**To:** design team
**Subject:** six-axis powder coating arm

A rental firm leases coating cells to job shops. It wants a floor-mounted six-axis robot arm to carry the powder gun. Units move between sites, get knocked, run two shifts a day and are cleaned in a hurry. We will build 200 a year. It is a middle-priced product.

**Work**
- Carry 7 kg, with its centre up to 50 mm ahead of the tool flange and 50 mm off its axis.
- Work freely with the wrist centre 800 mm from the base's axis.
- Swing 150° either way at the base, and bend the wrist 100° either way.
- Reach 250°/s on the first three axes and 340°/s on the wrist's three.
- Repeat a path within 0.5 mm.
- Hold the load when power fails.

**Surroundings**
- IP65, inside a booth rated as dust zone 22. No surface may hold a charge, and all metal must be earthed.
- Colour changes are done by blowing the arm down, so it must not collect powder.

**Fits to**
- The firm's pedestals: four M10 bolts on a 188 mm square, and two 8 mm pins 206 mm apart, 70 mm ahead of its centre.
- Tools to ISO 9409-1-31.5-4-M5.
- An existing control cabinet on single-phase 230 V, with a 37-contact shell-28 power plug, a 5-pin B-coded M12 for data and an 8-pin A-coded M12 for the user.
- At the wrist: four air lines in 4 mm tube at 7 bar, 24 V at 2 A and six signals. The gun's powder hose needs a fixing point there.

**Handling and service**
- 60 kg at most, for two people to lift.
- Any motor can be changed on the pedestal, and taught paths must still run afterwards.

We build small automation machinery. No tool that needs thousands of units to pay for itself will be approved, and assembly is by hand at a bench.

---

**What the gun asks of the joints**

The worst static case is the arm stretched level. I choose 455 mm from shoulder to elbow and 420 mm from elbow to wrist centre, with the forearm's line 35 mm off the elbow axis. With 25 mm from base axis to shoulder, the wrist centre reaches 25 + 455 + √(420² + 35²) = 901 mm. At the required 800 mm the elbow is still bent by 56°. Links that just reached 800 mm would be straight there, and could hardly move the gun in or out.

The flange lies 88 mm past the wrist centre, so the load hangs 1.01 m from the shoulder: 7 × 9.81 × 1.01 = 69 Nm. The arm's own weight adds roughly 100 Nm, an estimate from the links' masses. The elbow sees 38 Nm from the load and about 26 Nm from the forearm. With the wrist bent, the load is √(138² + 50²) = 147 mm off, which gives 10.1 Nm on the fourth and fifth axes. The sixth sees 3.4 Nm.

**Reducers without backlash**

A planetary gearbox with 3 arcminutes of play lets the flange move 0.84 mm at 964 mm from the shoulder, which already breaks the 0.5 mm limit. Every axis therefore gets a strain wave reducer with its own crossed roller bearing, and a 230 V servo motor with a spring-applied brake.

The shoulder's ratio is tightly bounded. A 1 kW motor gives 2.4 Nm. At 80:1 and 74% efficiency that is 142 Nm, too little for about 170. At 120:1 the reducer's limit of 4800 rpm allows only 240°/s. At 100:1 it gives 178 Nm and 288°/s.

The others follow the same way:
- **Base:** 1 kW through a 36:40 belt and 80:1, for 360°/s. The stretched, loaded arm has about 15 kg m² (estimate), so the peak of 304 Nm reaches full speed in about 0.3 s.
- **Elbow:** 600 W at 80:1, 76 Nm and 360°/s.
- **Fourth axis:** 150 W through a 24:40 belt and 50:1, 18 Nm and 381°/s.
- **Fifth:** 150 W at 80:1, 16 Nm and 388°/s.
- **Sixth:** 150 W at 50:1, 11 Nm and 615°/s.

The shoulder's brake holds 4 × 100 = 400 Nm and the elbow's 2 × 80 = 160 Nm, both over twice the load.

**No cables for powder to settle on**

Cables outside would be simpler to fit, but they collect powder and snag. All lines run inside. At the base and fourth axes they pass through the hollow reducers: sixteen lines in a 30 mm tube, then nine in an 18 mm one. A free loop takes the twist, 170° over 560 mm and 185° over 520 mm, within torsion cable's 360° a metre. The second comes to 356°, so that loop must be lengthened unless the twist proves to spread evenly.

At the shoulder, a motor beside the axis would leave the joint hollow. But that motor is 124 mm long without its shaft, and would lie crosswise in a link 106 mm wide. So the shoulder and elbow motors sit on their axes, and the harness lies round each as a greased U that rolls between nylon sleeves.

**Forks, and one prong that comes off**

Shoulder and elbow each have their reducer on the left and a ball bearing on a hollow steel stub on the right. The link's hub, 112 mm wide, drops between the column's cheeks, 115 mm apart; reducer and stub then go in from the sides.

The elbow can't enter its fork that way. Its stop dog reaches 90.5 mm left of the centre plane, while the prong's inner face is at 57.5 mm. The elbow therefore slides in sideways, and the right prong is a separate casting on two M8 and two M6 screws, placed by two dowels.

**Wrist motors in the wrist**

Motors at the elbow would drive the wrist through nested shafts, which would fill the 21 mm bore that the air and signal lines need. Two 0.5 kg motors in the wrist cost only 1 × 9.81 × 0.282 = 2.8 Nm at the elbow. They lie one above the other and drive two 1:1 belts under one cover. One turns the fifth axis, the other a mitre pair to the sixth. Bending the wrist also turns the sixth axis's input, so the controller must correct for it.

**Shells for 200 a year**

Eight housings are sand-cast in A356 aluminium, most of them round cores, with walls of 5 to 7 mm, about 1.3° draft and 2.5 mm left on most machined faces. Milling from solid wastes too much: the base alone would start as a 230 × 296 × 209 mm block of 38 kg. Die casting dies would never pay.

Three curved covers are sintered in nylon, which needs no mould. Flat lids are laser-cut 5052 sheet. Flanges, stubs and rings are turned from C45.

**Keeping powder out and charge off**

Lip seals close the joints. Those on our own pieces run on hardened, ground steel, since powder under a lip would wear aluminium. Lids over the wiring lie on rubber or sponge. The paint is antistatic, and the nylon covers drain through steel sleeves and screws. Base, connector plate and column have earth leads; link, elbow and wrist are earthed by their motors' leads.

**End stops**

A cast lug meets a steel block at about 171° on the base axis. The link lands on polyurethane buffers. At the elbow and wrist, a dog on the seal's steel ring runs in an arc up to a buffer. The elbow's takes 178 / 0.049 = 3.6 kN at peak torque.

**Building it and getting a motor out**

The order is base drive, column, link, shoulder drive, elbow, right prong, wrist body, head, wrist side, belts, harness ends and covers. The harness parts at two couplers, so the elbow is wired on the bench.

The shoulder motor measures 104 mm over its corners and leaves through the stub's 105 mm bore once the nylon liner is out. The elbow motor, at 79 mm, leaves through the 80 mm bearing once its stub is drawn. Each brake leaves with its motor, and a loose prop can slip. So the joint first goes to the end of its range where the arm's weight holds it: the link 45° down in front, or the forearm folded down before the upright link. A plug that is to come with each arm, but isn't in the model yet, then puts 24 V on that brake alone while its button is pressed, and the joint sinks the last 2° onto its buffers. A dead motor's joint is let down the same way from where it stopped, with the gun off, while two more people hold the arm: at most about 100 / 0.455 = 220 N at the elbow for the shoulder's motor, or 26 / 0.42 = 62 N at the wrist for the elbow's. If the brake won't open, the arm hangs in a hoist's sling until the new motor is screwed in. Pairs of reamed 3 mm holes across the joints, with a notch in the tool flange for the last, take a two-pin gauge, which restores each zero.

**Check against the brief**

- **7 kg load:** to be tested. By estimate the shoulder uses about 170 of 178 Nm at full stretch, which is the thinnest margin in the arm. Masses and the enclosed motor's heat must be worked out first; if they break it, the links must get lighter.
- **Reach:** met, 901 mm.
- **Swing and bend:** met, ±170° and ±120°.
- **Speeds:** met; the slowest are 288°/s and 381°/s.
- **Path within 0.5 mm:** to be tested.
- **Holding without power:** met on brake ratings; the wrist's hold at least 0.5 × 80 = 40 Nm against 10.1, and 0.5 × 50 = 25 Nm against 3.4 on the sixth.
- **IP65:** to be tested.
- **Zone 22 and earthing:** the zone is to be assessed, earthing is missed. The shoulder's polyurethane buffers and the wrist's rubber plug can hold a charge and need conductive grades. Head and tool flange are earthed only through greased bearings, so the gun's bracket needs its own lead. A charged head could light the powder, so both also need sliding earth contacts that grease and powder can't foul. The lead's earth point on the wrist, a dry, sealed place for the contacts and their resistance as they wear have to be worked out. The model below lacks these grades, this lead, these contacts, the pockets' caps and the changes to the base that are named below, and all of them hold up its release.
- **Blowing clean:** missed. The screw pockets in the prong, the wrist and the shoulder and elbow covers will hold some powder, so they need antistatic caps flush with the skin. Their shapes, since the skin curves differently at each pocket, and their grip have to be worked out. The rest is to be tested.
- **Pedestal, plugs, air and signals:** met: M10 on a 188 mm square, 8 mm pins 206 mm apart and 70 mm ahead, all three sockets, four 10 bar fittings, 2 A contacts. Two M5 threads on the wrist take a hose clip.
- **Tool flange:** met. Tools can centre in its 20 mm recess or on the outside. The screws that hold it need a 58 mm rim, not the standard's 40 mm, so a 40 mm step stands 6 mm ahead of that rim. It sets the load 6 mm further out, which costs the shoulder axis 7 × 9.81 × 0.006 = 0.4 Nm.
- **Mass:** met, 52 kg with harness and grease.
- **Motor change on the pedestal:** met for the fourth axis, whose motor lifts out once the elbow cover is off, missed for the base. That motor comes out through the bottom, so the arm must be unbolted. The base needs a larger rear opening behind the connector plate than its 78 × 92 mm, lines long enough for that plate to swing aside, and a motor mount that lets the motor out; the opening's size, the room for the longer lines and the casting's stiffness have to be worked out. Shoulder and elbow are to be tested, since liner and harness must first be moved out of the motor's way. So are the fifth and sixth, whose leads plug in at the motors' inner ends, deep in the wrist.
- **Paths after a motor change:** to be tested with the gauge.
- **Two shifts:** life to be tested.
- **Knocks:** to be tested, above all on the nylon covers, 2.5 to 3 mm thick.
- **Tooling limit:** met; foundry patterns are the only large tools.
- **Price:** not costed.

Also open: the elbow's and wrist's stops bear peak torque and a slow overrun, not a hit at full speed, after which stop and buffer are changed. Whether they still stop the arm then has to be worked out; if not, they must grow. The fourth and sixth axes have no hard stop, so the fourth's harness relies on the controller; that axis needs a stop that allows 370°. The thick places of base, column and wrist castings may hold shrinkage voids, and the first castings must be cut open.

design.py (build123d, millimetres) builds the pieces and their assembly, and ends with product, the parts list, where each made piece names the folder of its shop programs. Its other words: bodies: what moves as one, the first standing still; joins: how the copies of a body hold; joints: a tree, each at 0 in the pose drawn; couples: gears, screws, belts and cables; cables: drawn only; order: each copy with the way it comes from, and how far; show: about six seconds of the product at work; stands: false if it is held, hung or bolted down; mounted: what a wall, door or bench holds; yearly: how many are made in a year; spec: the ratings, loads, sizes and flows of such a product; drives: what moves each axis; tools: tool points with their payload; unit: two parts of one bought reducer or screw. Part 1 of 5:

FILE: design.py
import math
from bisect import bisect
from collections import namedtuple
from functools import cache
from itertools import accumulate

from build123d import *


# ================================================================ axes and pose
SHOULDER_X, SHOULDER_Z = 25, 400  # A2 from A1 and from the mounting face
LINK_L = 455  # A2 to A3
ELBOW_RISE = 35  # A3 to the A4 line
FOREARM_L = 420  # A3 to the wrist centre
HAND_L = 88  # wrist centre to the flange's face
A2, A3, A5 = -130, 106, 105  # transport pose, counted from the level, stretched arm
A2_RANGE, A3_RANGE, A5_RANGE = (-190, 45), (-120, 156), (-120, 120)  # the controller's limits
OVERRUN = 2  # from a limit to its buffer

# Each link is drawn in its own frame. Left is +y, right is -y.
BASE = Location()
LINK = Pos(SHOULDER_X, 0, SHOULDER_Z) * Rot(0, A2, 0)  # origin on A2, x along the link arm, z toward its back
ARM = LINK * Pos(LINK_L, 0, 0) * Rot(0, A3, 0) * Pos(0, 0, ELBOW_RISE)  # x along A4
HEAD = ARM * Pos(FOREARM_L, 0, 0) * Rot(0, A5, 0)  # origin at the wrist centre, x along A6
ON_A2, ON_A3, ON_A3_IN_ARM, ON_A5 = (SHOULDER_X, SHOULDER_Z), (LINK_L, 0), (0, -ELBOW_RISE), (FOREARM_L, 0)  # x, z

# ================================================================ shop sizes
DRAFT = math.tan(math.radians(1.3))
STOCK = 2.5  # left on the castings' machined faces
BLEND, SMALL_BLEND = 3, 2  # where two bodies of a casting meet
LEAD_IN, SLIP, WIDE_SLIP = 0.6, 0.04, 0.2  # what comes off a pilot's diameter; and off the shoulder's two, which settle on reducer and bearing
FIT, LIGHT_FIT, BOND = 0.02, 0.01, 0.15  # interference of a bearing's ring, and a light one; play that a retaining compound fills and seals
PUSH_FIT = 0.02  # play of the wrist bearings' outer rings, which slide in by hand with a weak retaining compound
RAMP = 2  # length of the 17 degree lead-in that a seal's lip slides over
OUT_PILOT = 2.5  # how deep a reducer's output sits in its pilot
DOWEL_TRAVEL, DOWEL_PLAY = 0.3, 0.02  # how far a dowel may lie off along its slot, either way; the slot's width over the nominal size, half of which an m6 pin takes up
EDGE_BREAK = 0.3  # the castings' open, milled edges are chamfered by so much; the solids leave them square
GASKET, JOINT = 1, 0.8  # rubber sheet under the thick metal lids, and the gap that it is squeezed to
SPONGE, SHELL_JOINT = 2, 1.3  # closed-cell sponge under the nylon shells, likewise; 0.15 N a mm of rim shuts it
GROOVE_W, GROOVE_DEPTH, GROOVE_PLAY = 4, 1.4, 0.2  # deck lid and bottom plate lie metal on metal, over a ring of that sponge in a groove
LIMITER = {3: (3.2, 4.4, 4), 4: (4.2, 5.6, 5)}  # steel sleeves that set this gap: bore, diameter, length
WASHER = {3: (3.2, 7, 0.5), 5: (5.3, 10, 1), 6: (6.4, 12, 1.6)}  # ISO 7089
MARK = (3, 4)  # mastering holes, reamed: diameter, depth. A two-pin gauge enters the pair across a joint at its mastering angle only
PITCH = {3: 0.5, 4: 0.7, 5: 0.8, 6: 1, 8: 1.25, 10: 1.5, 16: 1.5, 20: 1.5}
CLEAR = {3: 3.4, 4: 4.5, 5: 5.5, 6: 6.6, 8: 9, 10: 11}
SCREW_HEAD, SCREW_KEY = {3: 5.5, 4: 7, 5: 8.5, 6: 10, 8: 13, 10: 16}, {3: 2.5, 4: 3, 5: 4, 6: 5, 8: 6, 10: 8}
COUNTERBORE = {3: 6.5, 4: 8, 5: 10, 6: 11, 8: 15}
WAY = {"+X": (1, 0, 0), "-X": (-1, 0, 0), "+Y": (0, 1, 0), "-Y": (0, -1, 0), "+Z": (0, 0, 1), "-Z": (0, 0, -1)}


def ring(pcd, count, first=0, centre=(0, 0)):
    return [(centre[0] + pcd / 2 * math.cos(a), centre[1] + pcd / 2 * math.sin(a)) for a in (math.radians(first + 360 * k / count) for k in range(count))]


def both(points):
    """The points and their mirror images in the second coordinate."""
    return [(a, side * b) for a, b in points for side in (1, -1)]


def plane(way, level=0, point=(0, 0)):
    """The plane that looks along way, at that level of its axis; point holds the other two coordinates."""
    origin = list(point)
    origin.insert("XYZ".index(way[1]), level)
    return Plane(tuple(origin), x_dir=(0, 1, 0) if "X" in way else (1, 0, 0), z_dir=WAY[way])


def place(way, level=0, point=(0, 0), turn=0):
    return plane(way, level, point).location * Rot(0, 0, turn)


def facing(way, level, points):
    """A pattern of holes or screws on a face that looks along way."""
    return [place(way, level, p) for p in points]


def raised(places, by):
    return [at * Pos(0, 0, by) for at in places]


def flipped(places):
    return [at * Rot(180, 0, 0) for at in places]


def radial(axis, centre, r, angle, level):
    """A place on a drum about that axis, looking outward."""
    origin, way = (plane("+" + axis, along, p).origin for along, p in ((level, ring(2 * r, 1, angle, centre)[0]), (0, ring(2, 1, angle)[0])))
    return Plane(origin, x_dir=WAY["+" + axis], z_dir=way).location


# A stepped bore: the way its mouth looks, its centre, the level of the mouth, and (diameter, level of the floor) for each step
Seat = namedtuple("Seat", "way centre mouth steps")
# A part is placed by its pilot, or by one dowel in a round hole. Each further dowel only clocks it, and slides into a close slot
# that points there. places: the slots' mouths, with x along them
Slots = namedtuple("Slots", "places d depth")


def aimed(places, toward):
    """The places, each turned so that its x points toward another place."""
    aims = [Plane(at).to_local_coords(toward.position) for at in places]
    return [at * Rot(0, 0, math.degrees(math.atan2(aim.Y, aim.X))) for at, aim in zip(places, aims)]


# ================================================================ bought drive units
# Servo motors. key: width, length; end: the thread in the shaft; stator, brake, resolver: diameter, length; lead: its power lead
# box: the socket and its plug beside the flange: height, length along the motor, length of socket and of plug; the small motor's sockets are at its rear
Motor = namedtuple("Motor", "square corners flange pcd screw holes pilot spigot shaft reach key end stator brake resolver lead box")
LARGE_MOTOR = Motor(80, 104, 8, 90, 6, 4, 70, 3, 14, 28, (5, 20), 5, (78, 68), (72, 36), (60, 20), 7, (9, 22, 14, 20))
MEDIUM_MOTOR = Motor(60, 79, 7, 70, 5, 4, 50, 3, 11, 24, (4, 16), 4, (58, 62), (54, 30), (46, 20), 6, (8, 20, 10, 16))
SMALL_MOTOR = Motor(40, 54, 5, 45, 3, 2, 30, 2.5, 8, 18, (2, 10), 3, (38, 46), (36, 22), (30, 14), 5, None)
END_SCREWS = 38  # span of the two M3 in a motor's end cover
# Flangeless strain wave units: a cup set, with its diameter and bolt circle, and a crossed roller ring on the same screws.
# grip: under the screws' heads; hub: from and to; key: 0 for a bore with a flat; washer: bore, diameter, thickness
# dowel: diameter, length, pitch circle and angles of the pins that clock the output and share its torque
Cup = namedtuple("Cup", "d housing length pcd screw grip out_d out_pcd out_screw cam hub shaft key washer dowel")
CUP_32 = Cup(110, 49, 56, 100, 5, 40, 78, 62, 8, 79, (-8, 16.5), LARGE_MOTOR.shaft, LARGE_MOTOR.key[0], (5.5, 18, 2), (5, 12, 62, [0]))
CUP_25 = Cup(85, 38, 45, 75, 4, 31, 58, 46, 6, 61, (-6, 14.5), MEDIUM_MOTOR.shaft, MEDIUM_MOTOR.key[0], (4.3, 15, 1.2), (5, 12, 46, [0, 135]))
# The wrist's flat units have the common face of size 17: 10 holes on 56 round 8 M5 on 27, with crossed rollers and a lip seal between them
CUP_17 = Cup(62, 23.5, 26.5, 56, 3, 20.5, 36, 27, 5, 41, (2.5, 11), 6, 0, (3.2, 9, 0.8), (3, 6, 30, [0]))
UNIT_HOLES, UNIT_NOSE, UNIT_SEAM = 10, 50, 7.5  # the screws' heads lie round the nose; UNIT_SEAM: where circular spline and bearing meet
UNIT_FLOOR, UNIT_BORE, UNIT_THREAD, UNIT_LIP_GRIP = 12, 11, 8, 1  # the flexspline's floor; bore of the output, depth of its threads; its seal's interference
Hollow = namedtuple("Hollow", "d flange pcd screw body depth out end bore shaft out_d out_pcd out_count out_screw in_d in_pcd in_screw dowel")  # with a hollow input shaft
HOLLOW_32 = Hollow(147, 11, 132, 5, 115, 32.5, 25, 39.5, 36, 44, 97, 72, 12, 5, 54, 45, 4, (5, 12, 72, [0]))
HOLLOW_20 = Hollow(95, 8, 84, 3, 74, 25.5, 19, 31.5, 21, 26, 62, 46, 8, 4, 34, 27.5, 3, (4, 12, 46, [37.5]))
# HTD 3M and 5M belts. land, back: from the pitch line; the groove's depth and its radii at root and tip; the motor pulley's flange, hub and set screw
Teeth = namedtuple("Teeth", "pitch land back depth root tip flange hub screw")
HTD3, HTD5 = Teeth(3, 0.38, 0.8, 1.28, 0.91, 0.3, 0.8, (16, 10), 4), Teeth(5, 0.57, 1.2, 2.16, 1.56, 0.5, 1.5, (30, 15), 5)
FLANK = 7  # degrees by which a groove's sides open
Belt = namedtuple("Belt", "form width teeth driven driver")  # teeth of the belt and of its two pulleys
A1_BELT, A4_BELT, WRIST_BELT = Belt(HTD5, 12, 72, 40, 36), Belt(HTD3, 6, 56, 40, 24), Belt(HTD3, 6, 117, 24, 24)
Bearing = namedtuple("Bearing", "bore d width")
B61822, B61816, B6808 = Bearing(110, 140, 16), Bearing(80, 100, 10), Bearing(40, 52, 7)
B6902, B6801, B695, HK0810 = Bearing(15, 28, 7), Bearing(12, 21, 5), Bearing(5, 13, 4), Bearing(8, 12, 10)
NEEDLES, NEEDLE_D, CUP_WALL = 15, 1.5, 0.5  # of the HK0810
# Each gap between two links is shut by a lip seal on hardened steel: on the right of A2, A3 and A5, on their reducers' side, and at A1, A4 and A6
A1_SEAL, A2_SEAL, A3_SEAL, A4_SEAL, A5_SEAL = Bearing(160, 180, 7), Bearing(110, 140, 8), Bearing(80, 100, 7), Bearing(90, 100, 4), Bearing(60, 68, 5)
A2_LEFT_SEAL, A3_LEFT_SEAL, A5_LEFT_SEAL, UNIT_SEAL = Bearing(CUP_32.d, 120, 5), Bearing(105, 115, 5), Bearing(CUP_17.d, 72, 5), Bearing(CUP_17.out_d, 44, 4)
MITRE_TEETH, MITRE_FACE, MITRE_FRONT, MITRE_BACK = 24, 5, 10, 19  # module 1; width of the teeth; its faces from the apex
FLAT, CAM_THREAD = 0.5, 7  # depth of a shaft's flat, and of the M3 in its end
GEAR_JOURNAL = B6801.bore - 0.03  # leaves the gap for the retaining compound


def pitch_r(form, teeth):
    return teeth * form.pitch / (2 * math.pi)


def half_face(belt):
    return belt.width / 2 + 0.5


def centres(belt):
    """The distance between the pulleys at which the belt is taut."""
    r1, r2 = pitch_r(belt.form, belt.driven), pitch_r(belt.form, belt.driver)
    free = belt.teeth * belt.form.pitch - math.pi * (r1 + r2)
    return (free + math.sqrt(free**2 - 8 * (r1 - r2) ** 2)) / 4


def dowels(unit, face):
    """The pins in a reducer's output face; half of each stands out."""
    _, _, pcd, angles = unit.dowel
    return [face * Pos(*ring(pcd, 1, angle)[0]) for angle in angles]


def output_slots(unit, face, web=None):
    """The slots for those pins in what is screwed to that face: blind, or through a web."""
    d, length, *_ = unit.dowel
    return Slots(flipped(aimed(dowels(unit, face), face)), d, web or length / 2 + 1)


# ================================================================ harness sizes
MOTORS = {1: LARGE_MOTOR, 2: LARGE_MOTOR, 3: MEDIUM_MOTOR, 4: SMALL_MOTOR, 5: SMALL_MOTOR, 6: SMALL_MOTOR}
THIN = 4  # resolver leads, user line, earth leads and hoses
TIE_W, TIE_T, TIE_HEAD, TIE_SLOT = 4.8, 1.3, (8, 5.6, 7.9), (5.8, 1.8)  # a cable tie's band and head, and the slot that it goes through
POST = (12, 3)  # what a bundle is tied to: length along it, thickness
LINER_WALL, LINER_FLANGE, LINER_GAP, STAND_OFF = 1.3, 2, 0.25, 2  # nylon liners and sleeves; STAND_OFF: keeps a tie off the sleeve that turns past it
# In-line connectors with cord grips; their clip-in modules pass the windows one by one. size: mated, across the bundle, up and along it; then where the foot's two screws lie
Coupler = namedtuple("Coupler", "size screws")
ARM_COUPLER, A2_COUPLER = Coupler((22, 34, 32), (22, (3, 12))), Coupler((12, 18, 30), (14, (2.5, 10.5)))
COUPLER_FOOT, COUPLER_NOSE = 3, 8  # thickness of the socket's foot; how deep the plug enters
EARTH_LUG, LOCK_WASHER = (5.3, 9.5, 0.8, 4, 17.8), (5.1, 9.2, 1.2)  # bore, diameter, thickness; the lug's barrel and reach


def rows(first):
    """The bundle that feeds the motors from that axis on, as line: diameter. Hoses and user line keep the resolver leads off the power leads."""
    axes = range(6, first - 1, -1)
    return [{("power", axis): MOTORS[axis].lead for axis in axes}, {("service", k): THIN for k in range(5)}, {("resolver", axis): THIN for axis in axes}]


def bundle(first):
    """Its width and height."""
    return sum(rows(first)[0].values()), sum(max(row.values()) for row in rows(first))


def drum(part):
    """The radius of a sleeve over that part of a motor."""
    return part[0] / 2 + LINER_GAP + LINER_WALL


def on_drum(centre, r, angle, y, side):
    """A place of a bundle that goes round a crosswise axis: x across it, to that side; y outward; z along it."""
    return radial("Y", centre, r, angle, y) * Rot(90, 0, 0) * Rot(0, 0 if side > 0 else 180, 0)


# ================================================================ base
BASE_H, BASE_R, BASE_WALL = 201, (111, 104), 7  # radius at the floor and at the top
FOOT, FOOT_H, FOOT_CORNER = 230, 26, 20
FOOT_GRIP, FOOT_SPOT = 21, 22
FOOT_BOLTS = facing("+Z", FOOT_GRIP, both([(94, 94), (-94, 94)]))  # four M10 on a square of 188
FOOT_PINS = facing("+Z", FOOT_H, [(70, 103), (70, -103)])
BOX_W, BOX_H, BOX_BACK = 126, 194, (183, 169)  # rear box; its back at the floor and at the top
SIDE_Y, SIDE_W, SIDE_Z, SIDE_T = -112, 102, (28, 163), 5  # side cover: its seat, width, lower and upper edge, thickness
SIDE_EDGE = 2
SIDE_SCREWS = facing("-Y", SIDE_Y, [(x, z) for x in (-44, 44) for z in (35, 93, 156)])
SIDE_PLUGS = facing("-Y", SIDE_Y - JOINT - SIDE_T, [(18, z) for z in (50, 85, 120)])
REAR_X, REAR_W, REAR_Z, REAR_T = -181, 104, (30, 148), 5  # connector plate
REAR_SCREWS = facing("-X", REAR_X, [(y, z) for y in (-46, 46) for z in (36, 89, 142)])
REAR_FACE = REAR_X - JOINT - REAR_T
MOTOR_SOCKET, SOCKET_D, SOCKET_HOLES, SOCKET_FLANGE = (0, 68), 41.3, 39.7, 50.8  # y, z; MS3102 shell 28: barrel, square of its screws, flange
SOCKET_SCREWS = facing("-X", REAR_FACE, ring(SOCKET_HOLES * math.sqrt(2), 4, 45, MOTOR_SOCKET))
REAR_SOCKETS = facing("-X", REAR_FACE, [(-22, 108), (22, 108)])  # data, user line
DATA_CONTACTS, USER_CONTACTS = ring(5, 4, 45) + [(0, 0)], ring(5.6, 8)  # M12 B and M12 A, so that neither takes the other's plug
REAR_AIR = facing("-X", REAR_FACE, [(y, 128) for y in (-24, -8, 8, 24)])
EARTH_STUD = facing("-X", REAR_FACE, [(0, 110)])
WINDOW_RIM = 13  # from a cover's edge to the window behind it
LABEL_X, LABEL_SIZE = -142, (16, 56, 1.5)  # the type plate's recess on top of the rear box
FLOOR_Z, FLOOR_T, FLOOR_SIZE, FLOOR_RIM = 6, 3, (108, 62, 178), 16  # bottom plate: its seat, thickness; radius, half width and length of its tail
FLOOR_TOP, FLOOR_GROOVE, FLOOR_EDGE = 20, 9, 5  # top of the rim that it is screwed to; from its edge to the gasket's groove, and to the screws
FLOOR_SCREWS = facing("-Z", FLOOR_Z, both(ring(2 * (FLOOR_SIZE[0] - FLOOR_EDGE), 12, 15)[:5] + [(x, FLOOR_SIZE[1] - FLOOR_EDGE) for x in (-112, -162)] + [(FLOOR_EDGE - FLOOR_SIZE[2], 25)]))
STOP_X, STOP_SIZE, STOP_Z = -120, (20, 20, 23), 205  # the A1 stop block, which the lug meets at 171 degrees, and the slot that it stands in
STOP_TOP, STOP_STOCK = 207, 1.5  # the boss round that slot is faced to this level, clear of the cast lug that swings over it
STOP_SCREW, STOP_GRIP = facing("+Z", STOP_Z, [(STOP_X, 0)]), 14

# ================================================================ A1 drive
A1_Z = 209  # seat of the reducer
A1_SEAT = Seat("+Z", (0, 0), A1_Z, [(HOLLOW_32.body, 185)])
A1_SCREWS = facing("+Z", A1_Z, ring(HOLLOW_32.pcd, 12, 15))
A1_OUT, A1_IN = A1_Z + HOLLOW_32.out, A1_Z - HOLLOW_32.end
A1_DOWELS, A1_SLOTS = dowels(HOLLOW_32, place("+Z", A1_OUT)), output_slots(HOLLOW_32, place("+Z", A1_OUT))
TRACK_BORE, TRACK_TOP = 152, 212  # the steel ring on the base's boss that the A1 seal runs on
A1_BELT_Z, A1_PULLEY_WEB = 159, 7
A1_PULLEY = place("+Z", A1_BELT_Z, turn=180)  # x points to the motor
A1_MOTOR_AT = (-centres(A1_BELT), 0)
A1_PLATE_Z, A1_PLATE_T = 148, 8  # the motor plate hangs under three posts
A1_POSTS = facing("-Z", A1_PLATE_Z, [(-30, 64), (-30, -64), (-145, 0)])
BASE_EARTH = [place("-Z", A1_PLATE_Z, (40, -68), 180)]  # on a fourth post
A1_MOTOR = place("+Z", A1_PLATE_Z - A1_PLATE_T, A1_MOTOR_AT, 180)
POST_D, SLIDE = 16, 2  # SLIDE: how far a motor moves either way to tension its belt
BOARD_AT, BOARD_SIZE, BOARD_T, STANDOFF = (25, 0), (96, 100), 1.6, (4.2, 10)
BOARD_Z = FLOOR_Z - FLOOR_T + STANDOFF[1]
MEMORY_AT, MEMORY_SIZE = (-20, 66), (34, 24)
BOARD_HOLES, MEMORY_HOLES = both([(-44, 46), (44, 46)]), [(-13, 0), (13, 0)]
RESOLVER_PLUGS, DATA_PLUG, MEMORY_PLUG, CHIP_PLUG = [(x, y) for x in (-43, 43) for y in (-27, 0, 27)], (0, -44), (0, 44), (0, -6)  # on the two boards
BOARD_POSTS = facing("+Z", BOARD_Z, [(at[0] + x, at[1] + y) for at, holes in ((BOARD_AT, BOARD_HOLES), (MEMORY_AT, MEMORY_HOLES)) for x, y in holes])

# ================================================================ column
COLUMN_Z, COLUMN_WALL = BASE_H + 1, 7
BARREL_R, BARREL_Y, BARREL_EDGE = 80.5, 112, 13
NECK_R = [(104, 252), (101, 288), (109, 335), (110, SHOULDER_Z)]  # radius, height
NECK_FRONT = [(112, 216), (90, 238), (75, 266), (72, 300), (80, 350)]  # x, height
NECK_BACK = [(-112, 222), (-86, 243), (-66, 275), (-60, 330), (-52, 396)]
NECK_EDGE = 12
CHEEK_Y, DECK_Z = 57.5, 296  # inner faces of the cheeks, and the deck between them
DECK_STOCK, DECK_HALF = 2, 56  # the deck is faced over this half width
SLOPE_X, SLOPE_ANGLE, SLOPE_SPAN = 57, 30, (-5, 30)  # the deck's front falls away, parallel to the link arm that lands there
DECK_SLOPE = Pos(SLOPE_X, 0, DECK_Z) * Rot(0, SLOPE_ANGLE, 0)
BUFFER_D, BUFFER_H, BUFFER_STUD = 16, {"Front": 10, "Rear": 24}, 8  # the link arm's front and back land on these past the ends of A2
A2_BUFFERS = {end: [seat * at for at in facing("+Z", 0, both([(x, 41)]))] for end, seat, x in (("Front", DECK_SLOPE, BUFFER_D / 2), ("Rear", Pos(0, 0, DECK_Z), -51))}
LUG, LUG_W = [(92, 208), (128, 210), (128, 220), (92, 233)], 14  # the lug that meets the stop block: x, z
COLUMN_FLOOR = A1_OUT + 10
SKIRT_SEAT = Seat("-Z", (0, 0), COLUMN_Z, [(A1_SEAL.d, COLUMN_Z + A1_SEAL.width), (A1_SEAL.bore + 4, A1_OUT - OUT_PILOT), (HOLLOW_32.out_d, A1_OUT), (HOLLOW_32.bore, COLUMN_FLOOR + 4)])
COLUMN_SCREWS = facing("+Z", COLUMN_FLOOR, ring(HOLLOW_32.out_pcd, HOLLOW_32.out_count, 15))
FLOOR_SPOT, WASHER_SPOT, TUBE_T = 58, 11, 3  # the spot faces under the cable tube and the washers; a tube's flange
A1_TUBE, A1_TUBE_PCD, A1_TUBE_END = (34, 30), 49, 143  # outside, inside
A1_TUBE_SCREWS = facing("+Z", COLUMN_FLOOR, ring(A1_TUBE_PCD, 3))
HATCH_D, HATCH_RIM, DECK_GROOVE, LID_D, LID_T = 86, 13, 96, 111, 3  # the deck's hatch, its depth, the gasket's groove and the lid
DECK_SCREWS = facing("+Z", DECK_Z, ring(102, 8, 22.5))
DRIVE_Y, CAP_Y, CAP_D = 98, 109, 138  # seats of the drive flange and of the cap over it
DRIVE_PCD, DRIVE_PILOT, DRIVE_RIM, DRIVE_WEB = 130, 122, 5.5, 9
LEFT_SEAL_Y = 60  # the seal goes in through the flange's bore, and runs on the crossed roller ring
LEFT_CHEEK_SEAT = Seat("+Y", ON_A2, BARREL_Y + 1, [(CAP_D + 1, DRIVE_Y), (DRIVE_PILOT, LEFT_SEAL_Y + A2_LEFT_SEAL.width), (A2_LEFT_SEAL.d, LEFT_SEAL_Y), (CUP_32.d + 2, CHEEK_Y - 2)])
DRIVE_SCREWS = facing("+Y", DRIVE_Y, ring(DRIVE_PCD, 20, 0, ON_A2))
CAP_PCD, CAP_T = 98, 3
CAP_SCREWS = facing("+Y", CAP_Y, ring(CAP_PCD, 4, 45, ON_A2))
COVER_Y, COVER_Z, COVER_WALL = -75, 250, 3  # the shoulder cover's seat and lower edge
# Hollow stubs carry the support bearings and seals of A2 and A3. The motors pass through the A2 stub, and through the A3 bearing
# face, tip: levels of its ends; play: off its pilot; jack: angle of the two threads that draw it, and that hold its liner
Stub = namedtuple("Stub", "centre bearing bore face tip flange t pcd count screw grip pilot play jack")
A2_BEARING_Y = -32
A2_STUB = Stub(ON_A2, B61822, 105, COVER_Y, A2_BEARING_Y + RAMP, 134, 7, 123, 6, 4, 2.8, 112, WIDE_SLIP, 150)
RIGHT_CHEEK_SEAT = Seat("-Y", ON_A2, COVER_Y, [(A2_STUB.flange + 1, COVER_Y + A2_STUB.t), (A2_STUB.pilot, 2 - CHEEK_Y)])
COVER_SCREWS = facing("-Y", COVER_Y, [(30, 473), (98, 397), (-47, 397), (63, 317), (-51, 317), (58, 258), (-54, 258)])
COVER_NOTCHES = (90, 0, 180, 0, 180, 0, 180)  # the way each screw's pocket opens
CABLE_WINDOW = ((-46, 42), (260, 297))  # x and z of the way from the column's chamber to the cover
PORT_SIZE, PORT_T, PORT_SCREWS = (48, 17), 1.5, 34  # the bright oval plates
COLUMN_PORT = place("+Y", 103, (8, 318))
PAD_T = 3.5  # a saddle's sponge pad, squeezed from 6 by the bundle
CLAMP_SIZE, CLAMP_WALL, CLAMP_FOOT, CLAMP_SCREWS = (bundle(2)[0] + 1, bundle(2)[1] + PAD_T, 8), 2, 5, 41  # saddle: width and height of its opening, length
BASE_CLAMP, COLUMN_CLAMP = place("-Z", A1_PLATE_Z - A1_PLATE_T, (12, 52), -90), place("-Y", COVER_Y, (17, 311))  # the harness hangs in a loop between these two, and twists
A2_JOIN = place("-Y", COVER_Y, (-26, 320), 60) * Pos(0, 0, A2_COUPLER.size[0] / 2) * Rot(0, 90, 0)  # the coupler of the A2 motor's two leads
COLUMN_EARTH = [place("-Y", COVER_Y, (-41, 355), -30)]

# ================================================================ link arm and A2 drive
HUB_Y, LINK_WALL = 56, 6
LINK_FRONT = [(44, -65.5), (85, -43), (130, -28), (205, -19), (290, -26), (360, -41), (410, -54)]  # x, z
LINK_BACK = [(22, 76), (85, 63), (170, 59), (300, 63), (400, 62)]
LINK_END_R, BEAD_R, BEAD_Y = 60.5, 62.5, 64  # a bead runs round the inner edge of each prong
LINK_SIDE = [(0, 53), (90, 53), (170, 57), (240, 70), (290, 86), (322, 97)]  # x, half width
LINK_Y, LINK_FLAT_X, LINK_EDGE = 104, 358, 6
FORK_X = 300  # bottom of the fork
A2_Y, A2_MOTOR_Y, A2_MOTOR_SEAT = 35, 23, 130  # seats of reducer and motor
A2_TURN, A3_TURN = -90, 120  # the motors are turned so that their plugs lie clear of the loops
A2_REDUCER_SEAT = Seat("+Y", (0, 0), HUB_Y, [(CUP_32.d, A2_Y), (LARGE_MOTOR.pilot, A2_MOTOR_Y - 4)])
A2_BEARING_SEAT = Seat("-Y", (0, 0), -HUB_Y, [(B61822.d - FIT, A2_BEARING_Y), (132, A2_BEARING_Y + 8)])
A2_SCREWS = facing("+Y", A2_Y, ring(CUP_32.pcd, 12))
A2_MOTOR_HOLES = facing("+Y", A2_Y, ring(LARGE_MOTOR.pcd, 4, 45 - A2_TURN))
A2_OUT = A2_Y + CUP_32.length
A2_OUT_SCREWS = facing("+Y", A2_OUT + DRIVE_WEB, ring(CUP_32.out_pcd, 8, 22.5, ON_A2))
A2_DOWELS, A2_SLOTS = dowels(CUP_32, place("+Y", A2_OUT, ON_A2)), output_slots(CUP_32, place("+Y", A2_OUT, ON_A2), DRIVE_WEB)
A2_PLUG = place("+Y", A2_OUT + DRIVE_WEB, ON_A2)  # over the screw that holds the wave generator to the motor
A2_MOTOR = place("+Y", A2_MOTOR_Y, turn=A2_TURN)
HUB_WINDOW = ((40, 100), (-34, 48))  # x and z of the cables' way out of the hub
PRONG_X, PRONG_Y = 170, -51  # where the right prong starts, and the face that it is bolted to
PRONG_BOLTS = facing("-Y", PRONG_Y, [(298, -13), (298, 50)])
PRONG_SCREWS = facing("-Y", PRONG_Y, [(188, -9), (188, 49)])
PRONG_DOWELS = facing("-Y", PRONG_Y, [(222, -7), (222, 47)])
PRONG_SLOTS = Slots(flipped(aimed(PRONG_DOWELS[1:], PRONG_DOWELS[0])), 6, 7.5)
BOLT_GRIP, SCREW_GRIP, BOLT_NOTCH, SCREW_NOTCH = 18, 4, 24, 14
PRONG_WINDOW = ((236, 296), (-2, 40))  # x and z of the cables' way into the prong
LID_X, LID_Y, PRONG_LID_T, LID_EDGE, LID_GRIP, LID_NOTCH = 355, -97.5, 6, 4, 3, 6
LID_SCREWS = facing("-Y", LID_Y, [(362, -33), (406, -45), (460, -52), (507, 0), (460, 52), (408, 54), (362, 54)])
LID_NOTCHES = (-100, -100, -85, 0, 85, 90, 90)
LINK_PORT = place("+Y", LINK_Y - PORT_T, (373, 26), 90)
ARM_JOIN = place("-Y", -68, (366, 24), 35) * Pos(0, 0, ARM_COUPLER.size[0] / 2) * Rot(0, 90, 0)  # under the lid the lower harness meets the upper one

# ================================================================ elbow, A3 and A4 drives
ELBOW_R, ELBOW_WALL, NOSE_X, NOSE_D = 57.5, 5, 162, 104
# Rows: x, bottom, top, left, right, fullness, parting
ELBOW_ROWS = [(-67, -94, 52, -54, 54, 3.3, 0), (35, -90, 58, -55, 55, 3.3, 0), (85, -69, 60, -55, 55, 2.9, 0),
              (125, -56, 57, -54, 54, 2.4, 0), (NOSE_X + 4, -52, 52, -52, 52, 2, 0)]
ELBOW_TAIL = 68  # depth of its rounded back
A3_Y, A3_MOTOR_Y, A3_BEARING_Y = 40, 30, -39
RING_Y, RING_TOP, RING_GRIP = 52, CHEEK_Y + A3_LEFT_SEAL.width + RAMP, 9  # the A3 stop ring, which is sunk in the hub
A3_RING_SEAT = Seat("+Y", ON_A3_IN_ARM, HUB_Y, [(A3_LEFT_SEAL.bore + SLIP, RING_Y)])
A3_REDUCER_SEAT = Seat("+Y", ON_A3_IN_ARM, RING_Y, [(CUP_25.d, A3_Y), (MEDIUM_MOTOR.pilot, A3_MOTOR_Y - 4)])
A3_BEARING_SEAT = Seat("-Y", ON_A3_IN_ARM, -HUB_Y, [(B61816.d - FIT, A3_BEARING_Y), (94, A3_BEARING_Y + 8)])
A3_SCREWS = facing("+Y", A3_Y, ring(CUP_25.pcd, 12, 0, ON_A3_IN_ARM))
A3_MOTOR_HOLES = facing("+Y", A3_Y, ring(MEDIUM_MOTOR.pcd, 4, 45 - A3_TURN, ON_A3_IN_ARM))
A3_OUT, A3_WEB = A3_Y + CUP_25.length, 8
A3_MOTOR = place("+Y", A3_MOTOR_Y, ON_A3_IN_ARM, A3_TURN)
A3_DOWELS, A3_PLUG = dowels(CUP_25, place("+Y", A3_OUT, ON_A3)), place("+Y", A3_OUT + A3_WEB, ON_A3)
A3_SLOTS = output_slots(CUP_25, place("+Y", A3_OUT, ON_A3), A3_WEB)
A3_POCKET = Seat("-Y", ON_A3, CHEEK_Y, [(A3_LEFT_SEAL.d, CHEEK_Y + A3_LEFT_SEAL.width), (A3_LEFT_SEAL.d - 4, RING_TOP + 0.5), (CUP_25.d + 2, A3_OUT - OUT_PILOT), (CUP_25.out_d, A3_OUT)])
# End stops of A3 and A5: behind the seal, a dog on the steel ring that is its track runs in an arc of the other link, up to a buffer that is shut in at each end.
# They bear the drive's peak torque; after a hit at speed, ring and buffer are changed
# face, depth: of the arc; dog: bore, diameter, width; r: of the buffers; buffer: diameter, length
Stop = namedtuple("Stop", "centre face depth angle span dog r buffer")
A3_STOP = Stop(ON_A3, RING_TOP + 0.5, 26, 60, A3_RANGE, (88, A3_LEFT_SEAL.bore - 2 * LEAD_IN, 20), 49, (12, 30))
RING_HOLES = facing("+Y", RING_Y, ring(95, 12, A3_STOP.angle, ON_A3_IN_ARM))
RING_DOWELS, RING_SCREWS, RING_DOWEL = RING_HOLES[3::6], [at for k, at in enumerate(RING_HOLES) if k not in (0, 3, 9)], (5, 12)
RING_SLOTS = Slots(flipped(aimed(RING_DOWELS, place("+Y", RING_Y, ON_A3_IN_ARM))), RING_DOWEL[0], RING_DOWEL[1] / 2 + 1)
ELBOW_CAP_D, ELBOW_CAP_T, ELBOW_CAP_PCD = 96, 3, 82
A3_RECESS = Seat("+Y", ON_A3, LINK_Y + 1, [(ELBOW_CAP_D + 1, LINK_Y - ELBOW_CAP_T), (62, A3_OUT + A3_WEB)])
A3_OUT_SCREWS = facing("+Y", A3_OUT + A3_WEB, ring(CUP_25.out_pcd, 8, 22.5, ON_A3))
ELBOW_CAP_SCREWS = facing("+Y", LINK_Y - ELBOW_CAP_T, ring(ELBOW_CAP_PCD, 4, 45, ON_A3))
A3_STUB = Stub(ON_A3, B61816, 75, -71, A3_BEARING_Y + RAMP, 95, 6, 87, 8, 3, 2.8, B61816.bore + 0.6, 0.6, 22.5)  # finds its place in the bearing before it is screwed tight
A3_STUB_SEAT = Seat("-Y", ON_A3, LID_Y, [(A3_STUB.flange + 1, A3_STUB.face + A3_STUB.t), (A3_STUB.pilot, 2 - CHEEK_Y)])
HOOD_Z, HOOD_X, HOOD_WALL = 40, 134, 2.5  # the elbow cover's seat and front edge
HOOD_LAND = 1  # its rim ends in an upright land, where the skin would run out to a feather edge
HOOD_SCREWS = facing("+Z", HOOD_Z, both([(18, 38), (86, 40)]) + [(-26, 0)])
HOOD_LUGS = (90, -90, 90, -90, 180)
HOOD_PAD = ((56, 80), 16, 63)  # the raised pad on top: x, width, top
A4_SEAT = Seat("+X", (0, 0), NOSE_X, [(HOLLOW_20.body, HOOD_X - 5)])
A4_SCREWS = facing("+X", NOSE_X, ring(HOLLOW_20.pcd, 12, 15))
A4_OUT, A4_IN = NOSE_X + HOLLOW_20.out, NOSE_X - HOLLOW_20.end
A4_DOWELS, A4_SLOTS = dowels(HOLLOW_20, place("+X", A4_OUT)), output_slots(HOLLOW_20, place("+X", A4_OUT))
A4_BELT_X, A4_MOTOR_X, A4_MOTOR_ANGLE = 125, 111, 110  # A4_MOTOR_ANGLE: where the motor stands round the axis, from +y
A4_MOTOR_AT = ring(2 * centres(A4_BELT), 1, A4_MOTOR_ANGLE)[0]
A4_PULLEY, A4_MOTOR = place("+X", A4_BELT_X, turn=A4_MOTOR_ANGLE), place("+X", A4_MOTOR_X, A4_MOTOR_AT, 180)
# The A4 motor sheds its heat through a thick aluminium bracket into the ledge, 2 K/W. With the shim out, the belt is 1.9 slack
# and slips on; the slots in the foot then trim it by 0.7 either way.
LEDGE_Z, SHIM_T, PLATE_T = 18, 2, 3
BRACKET_T, BRACKET_FOOT = 6, (77, 12, 32, 9)  # the upright; the foot's end in x, its sides in y, its thickness
LEDGE_SCREWS = facing("+Z", LEDGE_Z, [(98, 23), (84, 23)])
GUIDE_X, GUIDE_PIN, GUIDE_OUT = 91, (4, 10), 4.5  # two pins stand so far out of the ledge; a groove under the foot slides on them, and keeps the shafts parallel within 0.1 degree
GUIDE_PINS = facing("+Z", LEDGE_Z, [(GUIDE_X, 18), (GUIDE_X, 29)])

# ================================================================ wrist, A5 and A6 drives
WRIST_X, WRIST_WALL, WRIST_END_R = A4_OUT - OUT_PILOT, 5, 44
WRIST_ROWS = [(WRIST_X - 4, -52, 52, -52, 52, 2, 0), (215, -53, 53, -55, 55, (2.9, 2.8), 0), (255, -54, 54, -57, 60, (4.8, 3.8), 0), (320, -54, 54, -58, 61, (5.5, 4), 0),
              (375, -49, 49, -57, 61, (6, 4.5), 0), (FOREARM_L + WRIST_END_R, -WRIST_END_R, WRIST_END_R, -56, 60, (6.5, 6), 0)]
WRIST_FORK_X, WRIST_FORK_Y = 324, 32
WRIST_PAD = ((189, 205), 14, 55.5)  # the raised pad in front of the collar: x, width, top
WRIST_WEB = A4_OUT + 9  # inner face of its rear wall
WRIST_SEAT = Seat("-X", (0, 0), WRIST_X, [(HOLLOW_20.out_d, A4_OUT), (HOLLOW_20.bore, WRIST_WEB + 4)])
WRIST_SCREWS = facing("+X", WRIST_WEB, ring(HOLLOW_20.out_pcd, HOLLOW_20.out_count, 15))
COLLAR_END = WRIST_X - 0.5
A4_TRACK, A4_TRACK_BORE, A4_TRACK_RAMP, A4_GROOVE = (WRIST_X - 5, WRIST_X + 3), 82, 1.2, 76  # the A4 seal's steel ring: from and to; the inside of its groove
A4_TUBE, A4_TUBE_PCD, A4_TUBE_END = (20, 18), 30, 111
BUSH_D, BUSH_X, BUSH_FLARE, BUSH_FIT = 24.5, (105, 118), 2.5, 0.1  # the bell mouth on the tube's rear end
TONGUE, TONGUE_Z, A4_TIE_SIZE = 14, -3, (19.4, 16.8, 8.3)  # the tube's lower side runs on as a tongue, to which the harness is tied
A4_TIE = place("+X", WRIST_WEB + TUBE_T + TONGUE - 5, (0, (A4_TIE_SIZE[1] - A4_TUBE[0]) / 2))
A4_TUBE_SCREWS = facing("+X", WRIST_WEB, ring(A4_TUBE_PCD, 2))
ACCESS_D, SPOT_D = 55, 25  # the hole in the fork's bottom for the driver, bored for its plug, and the spot faces made through it
WEB_SPOTS = facing("+X", WRIST_WEB, ring(ACCESS_D - SPOT_D - 1, HOLLOW_20.out_count, 15))
BELT_COVER_X, BELT_COVER_Y, BELT_FLOOR, MOTOR_FACE = 246, -43, -40, -36
BELT_COVER_SCREWS = facing("-Y", BELT_COVER_Y, both([(256, 45.5), (367, 41)]) + [(455, 0)])
BELT_COVER_NOTCHES = (90, -90, 90, -90, 0)
A6_BELT_Y, A5_BELT_Y = -44, -51.5
MOTOR_Z = 21
MOTOR_X = FOREARM_L - math.sqrt(centres(WRIST_BELT) ** 2 - MOTOR_Z**2)
BELT_SLOPE = math.degrees(math.atan2(MOTOR_Z, MOTOR_X - FOREARM_L))
A5_PULLEY, A6_PULLEY = place("-Y", A5_BELT_Y, ON_A5, BELT_SLOPE), place("-Y", A6_BELT_Y, ON_A5, -BELT_SLOPE)
A5_JOURNAL, A5_SHAFT_STEP = HK0810.bore - LIGHT_FIT / 2, -A5_BELT_Y - half_face(WRIST_BELT)  # h5 up to the pulley's seat
A5_MOTOR, A6_MOTOR = facing("-Y", MOTOR_FACE, both([(MOTOR_X, MOTOR_Z)]))
PLATE_SIZE = (-31, 34, 20.3)  # rear edge, front edge, half height
PLATE_SLOTS = [(-27, -8), (-27, 8), (28, 13)]  # from the A5 motor's axis; the A6 motor's plate lies the other way up
PLATE_SCREWS = facing("-Y", MOTOR_FACE, both([(MOTOR_X + x, MOTOR_Z + z) for x, z in PLATE_SLOTS]))
A5_RING_D, A5_RING_T = 78, 3  # flange of the A5 stop ring, which holds the head's right bearing
A5_RING_SEAT = Seat("+Y", ON_A5, -WRIST_FORK_Y, [(A5_RING_D + WIDE_SLIP, -WRIST_FORK_Y - A5_RING_T), (A5_SEAL.bore, BELT_COVER_Y - 3)])
A5_RING_SCREWS = facing("+Y", -WRIST_FORK_Y, ring(69, 6, 30, ON_A5))
SIDE_X, SIDE_GRIP = 204, 8  # where the bolted left side starts
WRIST_SIDE_SCREWS = facing("+Y", WRIST_FORK_Y, both([(224, 41), (266, 45), (326, 44)]))
WRIST_SIDE_NOTCHES = (-90, 90) * 3
WRIST_DOWELS = facing("+Y", WRIST_FORK_Y, both([(310, 45.5)]))
WRIST_SLOTS = Slots(flipped(aimed(WRIST_DOWELS[1:], WRIST_DOWELS[0])), 4, 7)
LOAD_THREADS, LOAD_SPOT = facing("+Y", 54, both([(363, 12)])), 11  # two M5 in pockets, for a hose clip
USER_X, USER_W, USER_Z, USER_T = (208, 263), 50, 46, 5
USER_SCREWS = facing("+Z", USER_Z, both([(213, 18), (237, 20.5)]))
USER_SOCKET = facing("+Z", USER_Z + JOINT + USER_T, [(230, 0)])
USER_AIR = facing("+Z", USER_Z + JOINT + USER_T, [(250, y) for y in (-15, -5, 5, 15)])
HEAD_R, HEAD_Y, NECK_X = 40, 31, 36
NECK_D = CUP_17.d + 1
A5_Y = 17  # seat of the A5 reducer in the head
A5_OUT, A5_WEB = A5_Y + CUP_17.length, 5
A5_POCKET = Seat("-Y", ON_A5, WRIST_FORK_Y, [(A5_LEFT_SEAL.d, WRIST_FORK_Y + A5_LEFT_SEAL.width), (CUP_17.d + 2, A5_OUT - OUT_PILOT), (CUP_17.out_d, A5_OUT)])
A5_DOWELS, A5_SLOTS = dowels(CUP_17, place("+Y", A5_OUT, ON_A5)), output_slots(CUP_17, place("+Y", A5_OUT, ON_A5), A5_WEB)
A5_RECESS = Seat("+Y", ON_A5, 58, [(66, A5_OUT + A5_WEB)])
END_BEARING_Y = A5_OUT + A5_WEB - B695.width  # the bearing that locates the A5 shaft, between a shoulder and the cap
END_BEARING_SEAT = Seat("+Y", ON_A5, A5_OUT + A5_WEB, [(B695.d + PUSH_FIT, END_BEARING_Y)])
A5_OUT_SCREWS = facing("+Y", A5_OUT + A5_WEB, ring(CUP_17.out_pcd, 8, 22.5, ON_A5))
WRIST_CAP_PCD, WRIST_CAP_T, WRIST_CAP_H, WRIST_CAP_BOSS = 55, 2, 9, 48
WRIST_CAP_HOLLOW, WRIST_CAP_RINGS = 5.5, (10, 16.5, 38)  # its room for the screws' heads, in the middle and in a channel
WRIST_CAP_SCREWS = facing("+Y", A5_OUT + A5_WEB, ring(WRIST_CAP_PCD, 16, 0, ON_A5))
WRIST_PORT_SIZE, WRIST_PORT_SCREWS = (34, 15), 22
WRIST_PORT = place("+Y", A5_OUT + A5_WEB + WRIST_CAP_H, (FOREARM_L + 10, 0), 90)
STUB_END, STUB_ROOT = BELT_FLOOR, BELT_FLOOR + B6808.width  # the head's right stub
HEAD_RECESS, RECESS_Y = (42, 64), -24  # the channel round it, which takes the stop ring
A5_STOP = Stop((0, 0), RECESS_Y, 12, 180, A5_RANGE, (45, A5_SEAL.bore - 2 * LEAD_IN, 8), 26.5, (10, 14))
SLEEVE_D, SLEEVE_T, SHOULDER_BORE, COLLAR_D, BELT_COLLAR = 28, 5, 18.5, 14, 17.5  # the last three bear on a 6801's outer and inner ring, and on the 6902's inner one
GEAR_SEAT = Seat("+Y", (0, 0), HEAD_Y, [(CUP_17.d, A5_Y), (30, 1 - MITRE_BACK), (B6801.d + PUSH_FIT, -MITRE_BACK - B6801.width), (SHOULDER_BORE, STUB_END + B6902.width)])
STUB_SEAT = Seat("-Y", (0, 0), STUB_END, [(B6902.d + PUSH_FIT, STUB_END + B6902.width), (B6902.d - 4, STUB_END + B6902.width + 1)])

A5_SCREWS = facing("+Y", A5_Y, ring(CUP_17.pcd, UNIT_HOLES)[1:])  # the tenth hole lies over the A6 bore
SLEEVE_SEAT = Seat("+X", (0, 0), NECK_X, [(SLEEVE_D, 4)])
NECK_HOLES = facing("+X", NECK_X, ring(CUP_17.pcd, UNIT_HOLES))
A6_SCREWS, SLEEVE_SCREWS = NECK_HOLES[1:5] + NECK_HOLES[6:], NECK_HOLES[::5]  # the two beside the head's sides end in the sleeve's flange
A6_X = NECK_X + SLEEVE_T
A6_OUT = A6_X + CUP_17.length
A6_BEARINGS = (MITRE_BACK, A6_X + 1 - B6801.width)
A5_SPACER = (B695.bore + 0.1, 7.5, END_BEARING_Y - A5_Y - CUP_17.hub[1])  # bore, diameter, length
A6_SPACER = (B6801.bore + 0.1, COLLAR_D, A6_BEARINGS[1] - A6_BEARINGS[0] - B6801.width)
TOOL_D, TOOL_PCD, TOOL_RECESS, TOOL_T = 58, 31.5, (20, 4), 12  # ISO 9409-1-31.5-4-M5
TOOL_STEP = (40, 6)  # the step ahead of the rim, on which tools centre from outside: diameter, height
TOOL_RIM = HAND_L - TOOL_STEP[1]  # front of the rim
TOOL_SEAM, TOOL_GRIP, TOOL_GROOVE = 73, 5.5, (46, 3)  # where flange and adapter meet; the groove behind the adapter: diameter, width
ADAPTER_WEB, ADAPTER_WELL, ADAPTER_SPIGOT, ADAPTER_PCD = 3, 37, 42, 50
TOOL_PIN, *TOOL_THREADS = facing("+X", HAND_L, ring(TOOL_PCD, 8))
ZERO_NOTCH = (3, 4, 2)  # width, reach, depth
TOOL_SCREWS, TOOL_DOWEL = facing("+X", TOOL_SEAM, ring(ADAPTER_PCD, 8, 22.5)), place("+X", TOOL_SEAM, (ADAPTER_PCD / 2, 0))
ADAPTER_SCREWS = facing("+X", A6_OUT + ADAPTER_WEB, ring(CUP_17.out_pcd, 8, 22.5))
A6_DOWELS, A6_SLOTS = dowels(CUP_17, place("+X", A6_OUT)), output_slots(CUP_17, place("+X", A6_OUT), ADAPTER_WEB)
TOOL_SLOTS = Slots(flipped(aimed([TOOL_DOWEL], place("+X", TOOL_SEAM))), CUP_17.dowel[0], CUP_17.dowel[1] / 2 + 1)

# ================================================================ mastering holes
# They pair at A1 = 0, A2 = -90, A3 = 0, A4 = 0 and A5 = 90; the head's second hole meets the flange's notch at A6 = -90.
BASE_MARK, SKIRT_MARK = radial("Z", (0, 0), BASE_R[1] + 0.3, -45, BASE_H - 6), radial("Z", (0, 0), NECK_R[0][0], -45, BASE_H + 6)
CHEEK_MARK, HUB_MARK = radial("Y", ON_A2, BARREL_R - 63 * DRAFT, 0, 63), radial("Y", (0, 0), BARREL_R - 51 * DRAFT, -90, 51)
FORK_MARK, ELBOW_MARK = radial("Y", ON_A3, LINK_END_R - 95 * DRAFT, -90, 95), radial("Y", ON_A3_IN_ARM, ELBOW_R - 48 * DRAFT, -90, 48)
NOSE_MARK, PAD_MARK = radial("X", (0, 0), NOSE_D / 2 + 1.3, 90, NOSE_X - 6), radial("X", (0, 0), WRIST_PAD[2], 90, WRIST_PAD[0][0] + 5)
TIP_MARK, HEAD_MARK = radial("Y", ON_A5, WRIST_END_R - 0.5, 0, -39), radial("Y", (0, 0), HEAD_R - 20 * DRAFT, 90, -20)
NECK_MARK = radial("X", (0, 0), NECK_D / 2, 90, NECK_X - 4)

# ================================================================ the harness at A2 and A3
# It is tied on both sides of each joint, and between the ties it lies round the motor as a rolling U of constant length: one leg on each side
# of the stub, and a single layer through it, greased, between a nylon liner and a nylon sleeve. Only the U's bend moves, at half the joint's speed.
# For the leg outside and the leg inside the stub: body, centre, angle where it starts, level of its middle. gap: between the rows' bends
Leg = namedtuple("Leg", "body centre angle y")
Loop = namedtuple("Loop", "axis stub pose span gap outer inner")
A2_LOOP = Loop(2, A2_STUB, A2, A2_RANGE, 6, Leg("column", ON_A2, 12, -92.5), Leg("link", (0, 0), 5, -9))
A3_LOOP = Loop(3, A3_STUB, A3, A3_RANGE, 12, Leg("link", ON_A3, 165, -85), Leg("elbow", ON_A3_IN_ARM, 175, -20))
LOOP_BEND, LOOP_SPARE = 20, 10  # radius of a row's innermost line; degrees of leg that are left at the end of the range
A2_TIE, A3_TIE = (on_drum(loop.outer.centre, drum(MOTORS[loop.axis].brake) + STAND_OFF + bundle(loop.axis)[1] / 2, loop.outer.angle, loop.outer.y, -1) for loop in (A2_LOOP, A3_LOOP))
ELBOW_TIE = on_drum(ON_A3_IN_ARM, drum(MEDIUM_MOTOR.stator) + TIE_SLOT[1] + POST[1] + bundle(3)[1] / 2, A3_LOOP.inner.angle, A3_LOOP.inner.y, 1)
HUB_TIE = Plane((60, -12.5, -14), x_dir=(0, 1, 0), z_dir=(math.cos(math.radians(30)), 0, -math.sin(math.radians(30)))).location
POST_FOOT, POST_HOLES = 5, (8, 17)  # the post in the hub: its foot's thickness, and its screws' distance from it
POST_SCREWS = facing("-Y", A2_MOTOR_Y, [(p.X, p.Z) for s in POST_HOLES for p in [(HUB_TIE * Pos(0, -(bundle(3)[1] + POST[1]) / 2 - s, 0)).position]])


# ================================================================ shaping tools
UP, DOWN = (Align.CENTER, Align.CENTER, Align.MIN), (Align.CENTER, Align.CENTER, Align.MAX)
CUT, KEEP = Mode.SUBTRACT, Mode.INTERSECT
ACROSS = Plane.XZ  # sketch x, z; its normal points to the right (-y)


def section(x, y0, y1, z0, z1, n, mid, slope):
    """The outline across X at x. n: 2 an ellipse, 6 nearly square, (above, below). Both halves lean in from mid by slope, the draft."""
    y, half, edges = (y0 + y1) / 2, (y1 - y0) / 2, []
    for high, power in zip((z1 - mid, z0 - mid), n):
        lean = min(slope * abs(high), 0.6 * half)
        turns = [k * math.pi / 400 for k in range(401)]
        rise = [abs(math.sin(t)) ** (2 / power) if 0 < k < 400 else 0 for k, t in enumerate(turns)]
        fine = [Vector(x, y + (half - lean * r) * math.copysign(abs(math.cos(t)) ** (2 / power), math.cos(t)), mid + high * r) for t, r in zip(turns, rise)]
        run = [0, *accumulate((b - a).length for a, b in zip(fine, fine[1:]))]
        spots = [(bisect(run, s := run[-1] * k / 12) - 1, s) for k in range(1, 12)]
        points = [fine[0], *(fine[i] + (fine[i + 1] - fine[i]) * ((s - run[i]) / (run[i + 1] - run[i])) for i, s in spots), fine[-1]]
        ways = [Vector(0, -lean, way * high).normalized() * (run[-1] / 12) for way in (1, -1)]
        edges.append(Edge.make_spline(points, ways, parameters=list(range(13)), scale=False))
    return Wire(edges)


def rounded(row, depth, how):
    """Rows that close an end over depth, as a "dome" or as a "barrel" about the pull."""
    x, y0, y1, z0, z1, n, mid = row
    y, out = (y0 + y1) / 2, []
    for f in (0.12, 0.2, 0.3, 0.4, 0.5, 0.6, 0.7, 0.8, 0.87, 0.93, 0.97, 0.99, 1):
        fz = f if how == "dome" else 1 - (1 - f) ** 4 * 0.6
        out.append((x + depth * (1 - math.sqrt(1 - f * f)), y + (y0 - y) * f, y + (y1 - y) * f, mid + (z0 - mid) * fz, mid + (z1 - mid) * fz, n, mid))
    return out


def even(rows):
    """Rows at even steps, on curves that pass through the given ones and never overshoot them."""
    flat = [(*r[:5], *(r[5] if isinstance(r[5], tuple) else (r[5], r[5])), r[6]) for r in rows]
    steps = [math.hypot(b[0] - a[0], max(abs(v - u) for u, v in zip(a[1:5], b[1:5]))) for a, b in zip(flat, flat[1:])]
    rates = [[(v - u) / h for u, v in zip(a, b)] for a, b, h in zip(flat, flat[1:], steps)]
    slopes = [rates[0], *([2 * p * q / (p + q) if p * q > 0 else 0 for p, q in zip(a, b)] for a, b in zip(rates, rates[1:])), rates[-1]]
    out, count = [], 24
    for i in range(count):
        s, k = i * sum(steps) / (count - 1), 0
        while k < len(steps) - 1 and s > steps[k]:
            s, k = s - steps[k], k + 1
        t, h = s / steps[k], steps[k]
        r = [(1 + 2 * t) * (1 - t) ** 2 * a + t * (1 - t) ** 2 * h * p + t * t * (3 - 2 * t) * b + t * t * (t - 1) * h * q for a, b, p, q in zip(flat[k], flat[k + 1], slopes[k], slopes[k + 1])]
        out.append((*r[:5], (r[5], r[6]), r[7]))
    return out


def body(rows, wall=0.0, start=None, end=None):
    """A smooth solid along X through rows, drafted along Y. start, end: (depth, kind) closes that end. With wall: the room inside."""
    if wall:
        slope = lambda k, i: (rows[min(k + 1, len(rows) - 1)][i] - rows[max(k - 1, 0)][i]) / (rows[min(k + 1, len(rows) - 1)][0] - rows[max(k - 1, 0)][0])
        rows = [(r[0], *(r[i] + wall * math.hypot(1, slope(k, i)) * (1 if i % 2 else -1) for i in range(1, 5)), *r[5:]) for k, r in enumerate(rows)]
    for way, how in ((1, start), (-1, end)):
        first, rest = (rows[0], rows[1:]) if way > 0 else (rows[-1], rows[-2::-1])
        first = (first[0] + way * wall * bool(how), *first[1:])
        rows = ((rounded(first, way * (how[0] - wall), how[1]) if how else [first]) + rest)[::way]
    rows = even(rows)
    near = [(rows[max(k - 1, 0)], rows[min(k + 1, len(rows) - 1)]) for k in range(len(rows))]
    steep = [min(math.hypot(1, max(abs(b[1] - a[1]), abs(b[2] - a[2])) / (b[0] - a[0])), 4) for a, b in near]
    return Solid.make_loft([ACROSS * section(*r, DRAFT * s) for r, s in zip(rows, steep)])


def drafted(outline, half):
    """An outline in x, z drawn out to both sides of y = 0; outline(inset) gives it narrowed by the draft."""
    return Solid.make_loft([ACROSS.offset(y) * outline(abs(y) * DRAFT) for y in (-half, 0, half)], ruled=True)


def block(x=(-600, 600), y=(-600, 600), z=(-600, 600)):
    """All that lies between the given limits."""
    return Solid.make_box(x[1] - x[0], y[1] - y[0], z[1] - z[0], Plane((x[0], y[0], z[0])))


def turned(profile, axis="Z", centre=(0, 0)):
    """A solid of revolution through corners (diameter, level along the axis)."""
    return place("+" + axis, 0, centre) * Solid.revolve(Face(Wire.make_polygon([(d / 2, 0, z) for d, z in profile])), 360, Axis.Z)


def rod(d, a, b, axis="Z", centre=(0, 0)):
    return turned([(0, a), (d, a), (d, b), (0, b)], axis, centre)


def tube(bore, d, a, b, axis="Z"):
    return turned([(bore, a), (d, a), (d, b), (bore, b)], axis)


def broken(profile, edge=0.5):
    """A turned profile with its outer corners chamfered."""
    points = [Vector(d / 2, z) for d, z in profile]
    sense = sum(a.cross(b).Z for a, b in zip(points, points[1:] + points[:1]))
    out = []
    for before, corner, after in zip(points[-1:] + points[:-1], points, points[1:] + points[:1]):
        a, b = before - corner, after - corner
        size = min(edge, a.length / 3, b.length / 3)
        square = corner.X > 0 and a.cross(b).Z * sense < 0 and abs(a.dot(b)) < 1e-6 and size > 0.15
        out += [corner + a.normalized() * size, corner + b.normalized() * size] if square else [corner]
    return [(2 * p.X, p.Y) for p in out]


def barrel(r, half, centre=(0, 0)):
    """A drum about a crosswise axis, drafted to both ends."""
    d = 2 * (r - half * DRAFT)
    return turned([(0, -half), (d, -half), (2 * r, 0), (d, half), (0, half)], "Y", centre)


def fork(bottom, half):
    """The round-bottomed gap between two prongs that point along +x."""
    with BuildPart() as gap:
        with BuildSketch():
            with Locations((bottom + 200, 0)):
                SlotOverall(400, 2 * half)
        extrude(amount=100, both=True)
    return gap.part


def slab(x, z, y, corner=6):
    """A window with round corners in x and z, through the given stretch of y."""
    with BuildPart() as window:
        add(block(x, y, z))
        fillet(window.edges().filter_by(Axis.Y), corner)
    return window.part


def counterbore(seat):
    """The room of a stepped bore, with a lead-in at each step."""
    out, top = sum(WAY[seat.way]), seat.mouth
    profile = [(0, top)]
    for d, floor in seat.steps:
        profile += [(d + 2 * LEAD_IN, top), (d, top - out * LEAD_IN), (d, floor)]
        top = floor
    return turned(profile + [(0, top)], seat.way[1], seat.centre)


def bosses(places, d, depth, above=0):
    """Round-ended bosses under a pattern of screws."""
    with BuildPart() as boss:
        with Locations((0, 0, above)):
            Cylinder(d / 2, depth + above, align=DOWN)
        fillet(boss.faces().sort_by(Axis.Z)[0].edges(), d / 4)
    return [at * boss.part for at in places]


def lugs(places, turns, width, below=8):
    """The solid corners of a shell round its screws, each reaching out to the rim its own way."""
    with BuildPart() as lug:
        with BuildSketch(Plane.XY.offset(-below)):
            SlotCenterPoint((12, 0), (0, 0), width)
        extrude(amount=60)
    return [at * Rot(0, 0, turn) * lug.part for at, turn in zip(places, turns)]


def tapped(places, m, depth):
    """Cuts blind threads, with the tap drill's run-out, into the part being built."""
    core, end = m - PITCH[m], depth + 2 * PITCH[m]
    with Locations(places):
        add(turned([(0, 2), (m, 2), (m, -depth), (core, -depth), (core, -end), (0, -end - 0.18 * core)]), mode=CUT)


def drilled(places, d, depth, above=0):
    """Cuts plain holes, or threads that go right through."""
    with Locations(raised(places, above)):
        Cylinder(d / 2, depth + above, align=DOWN, mode=CUT)
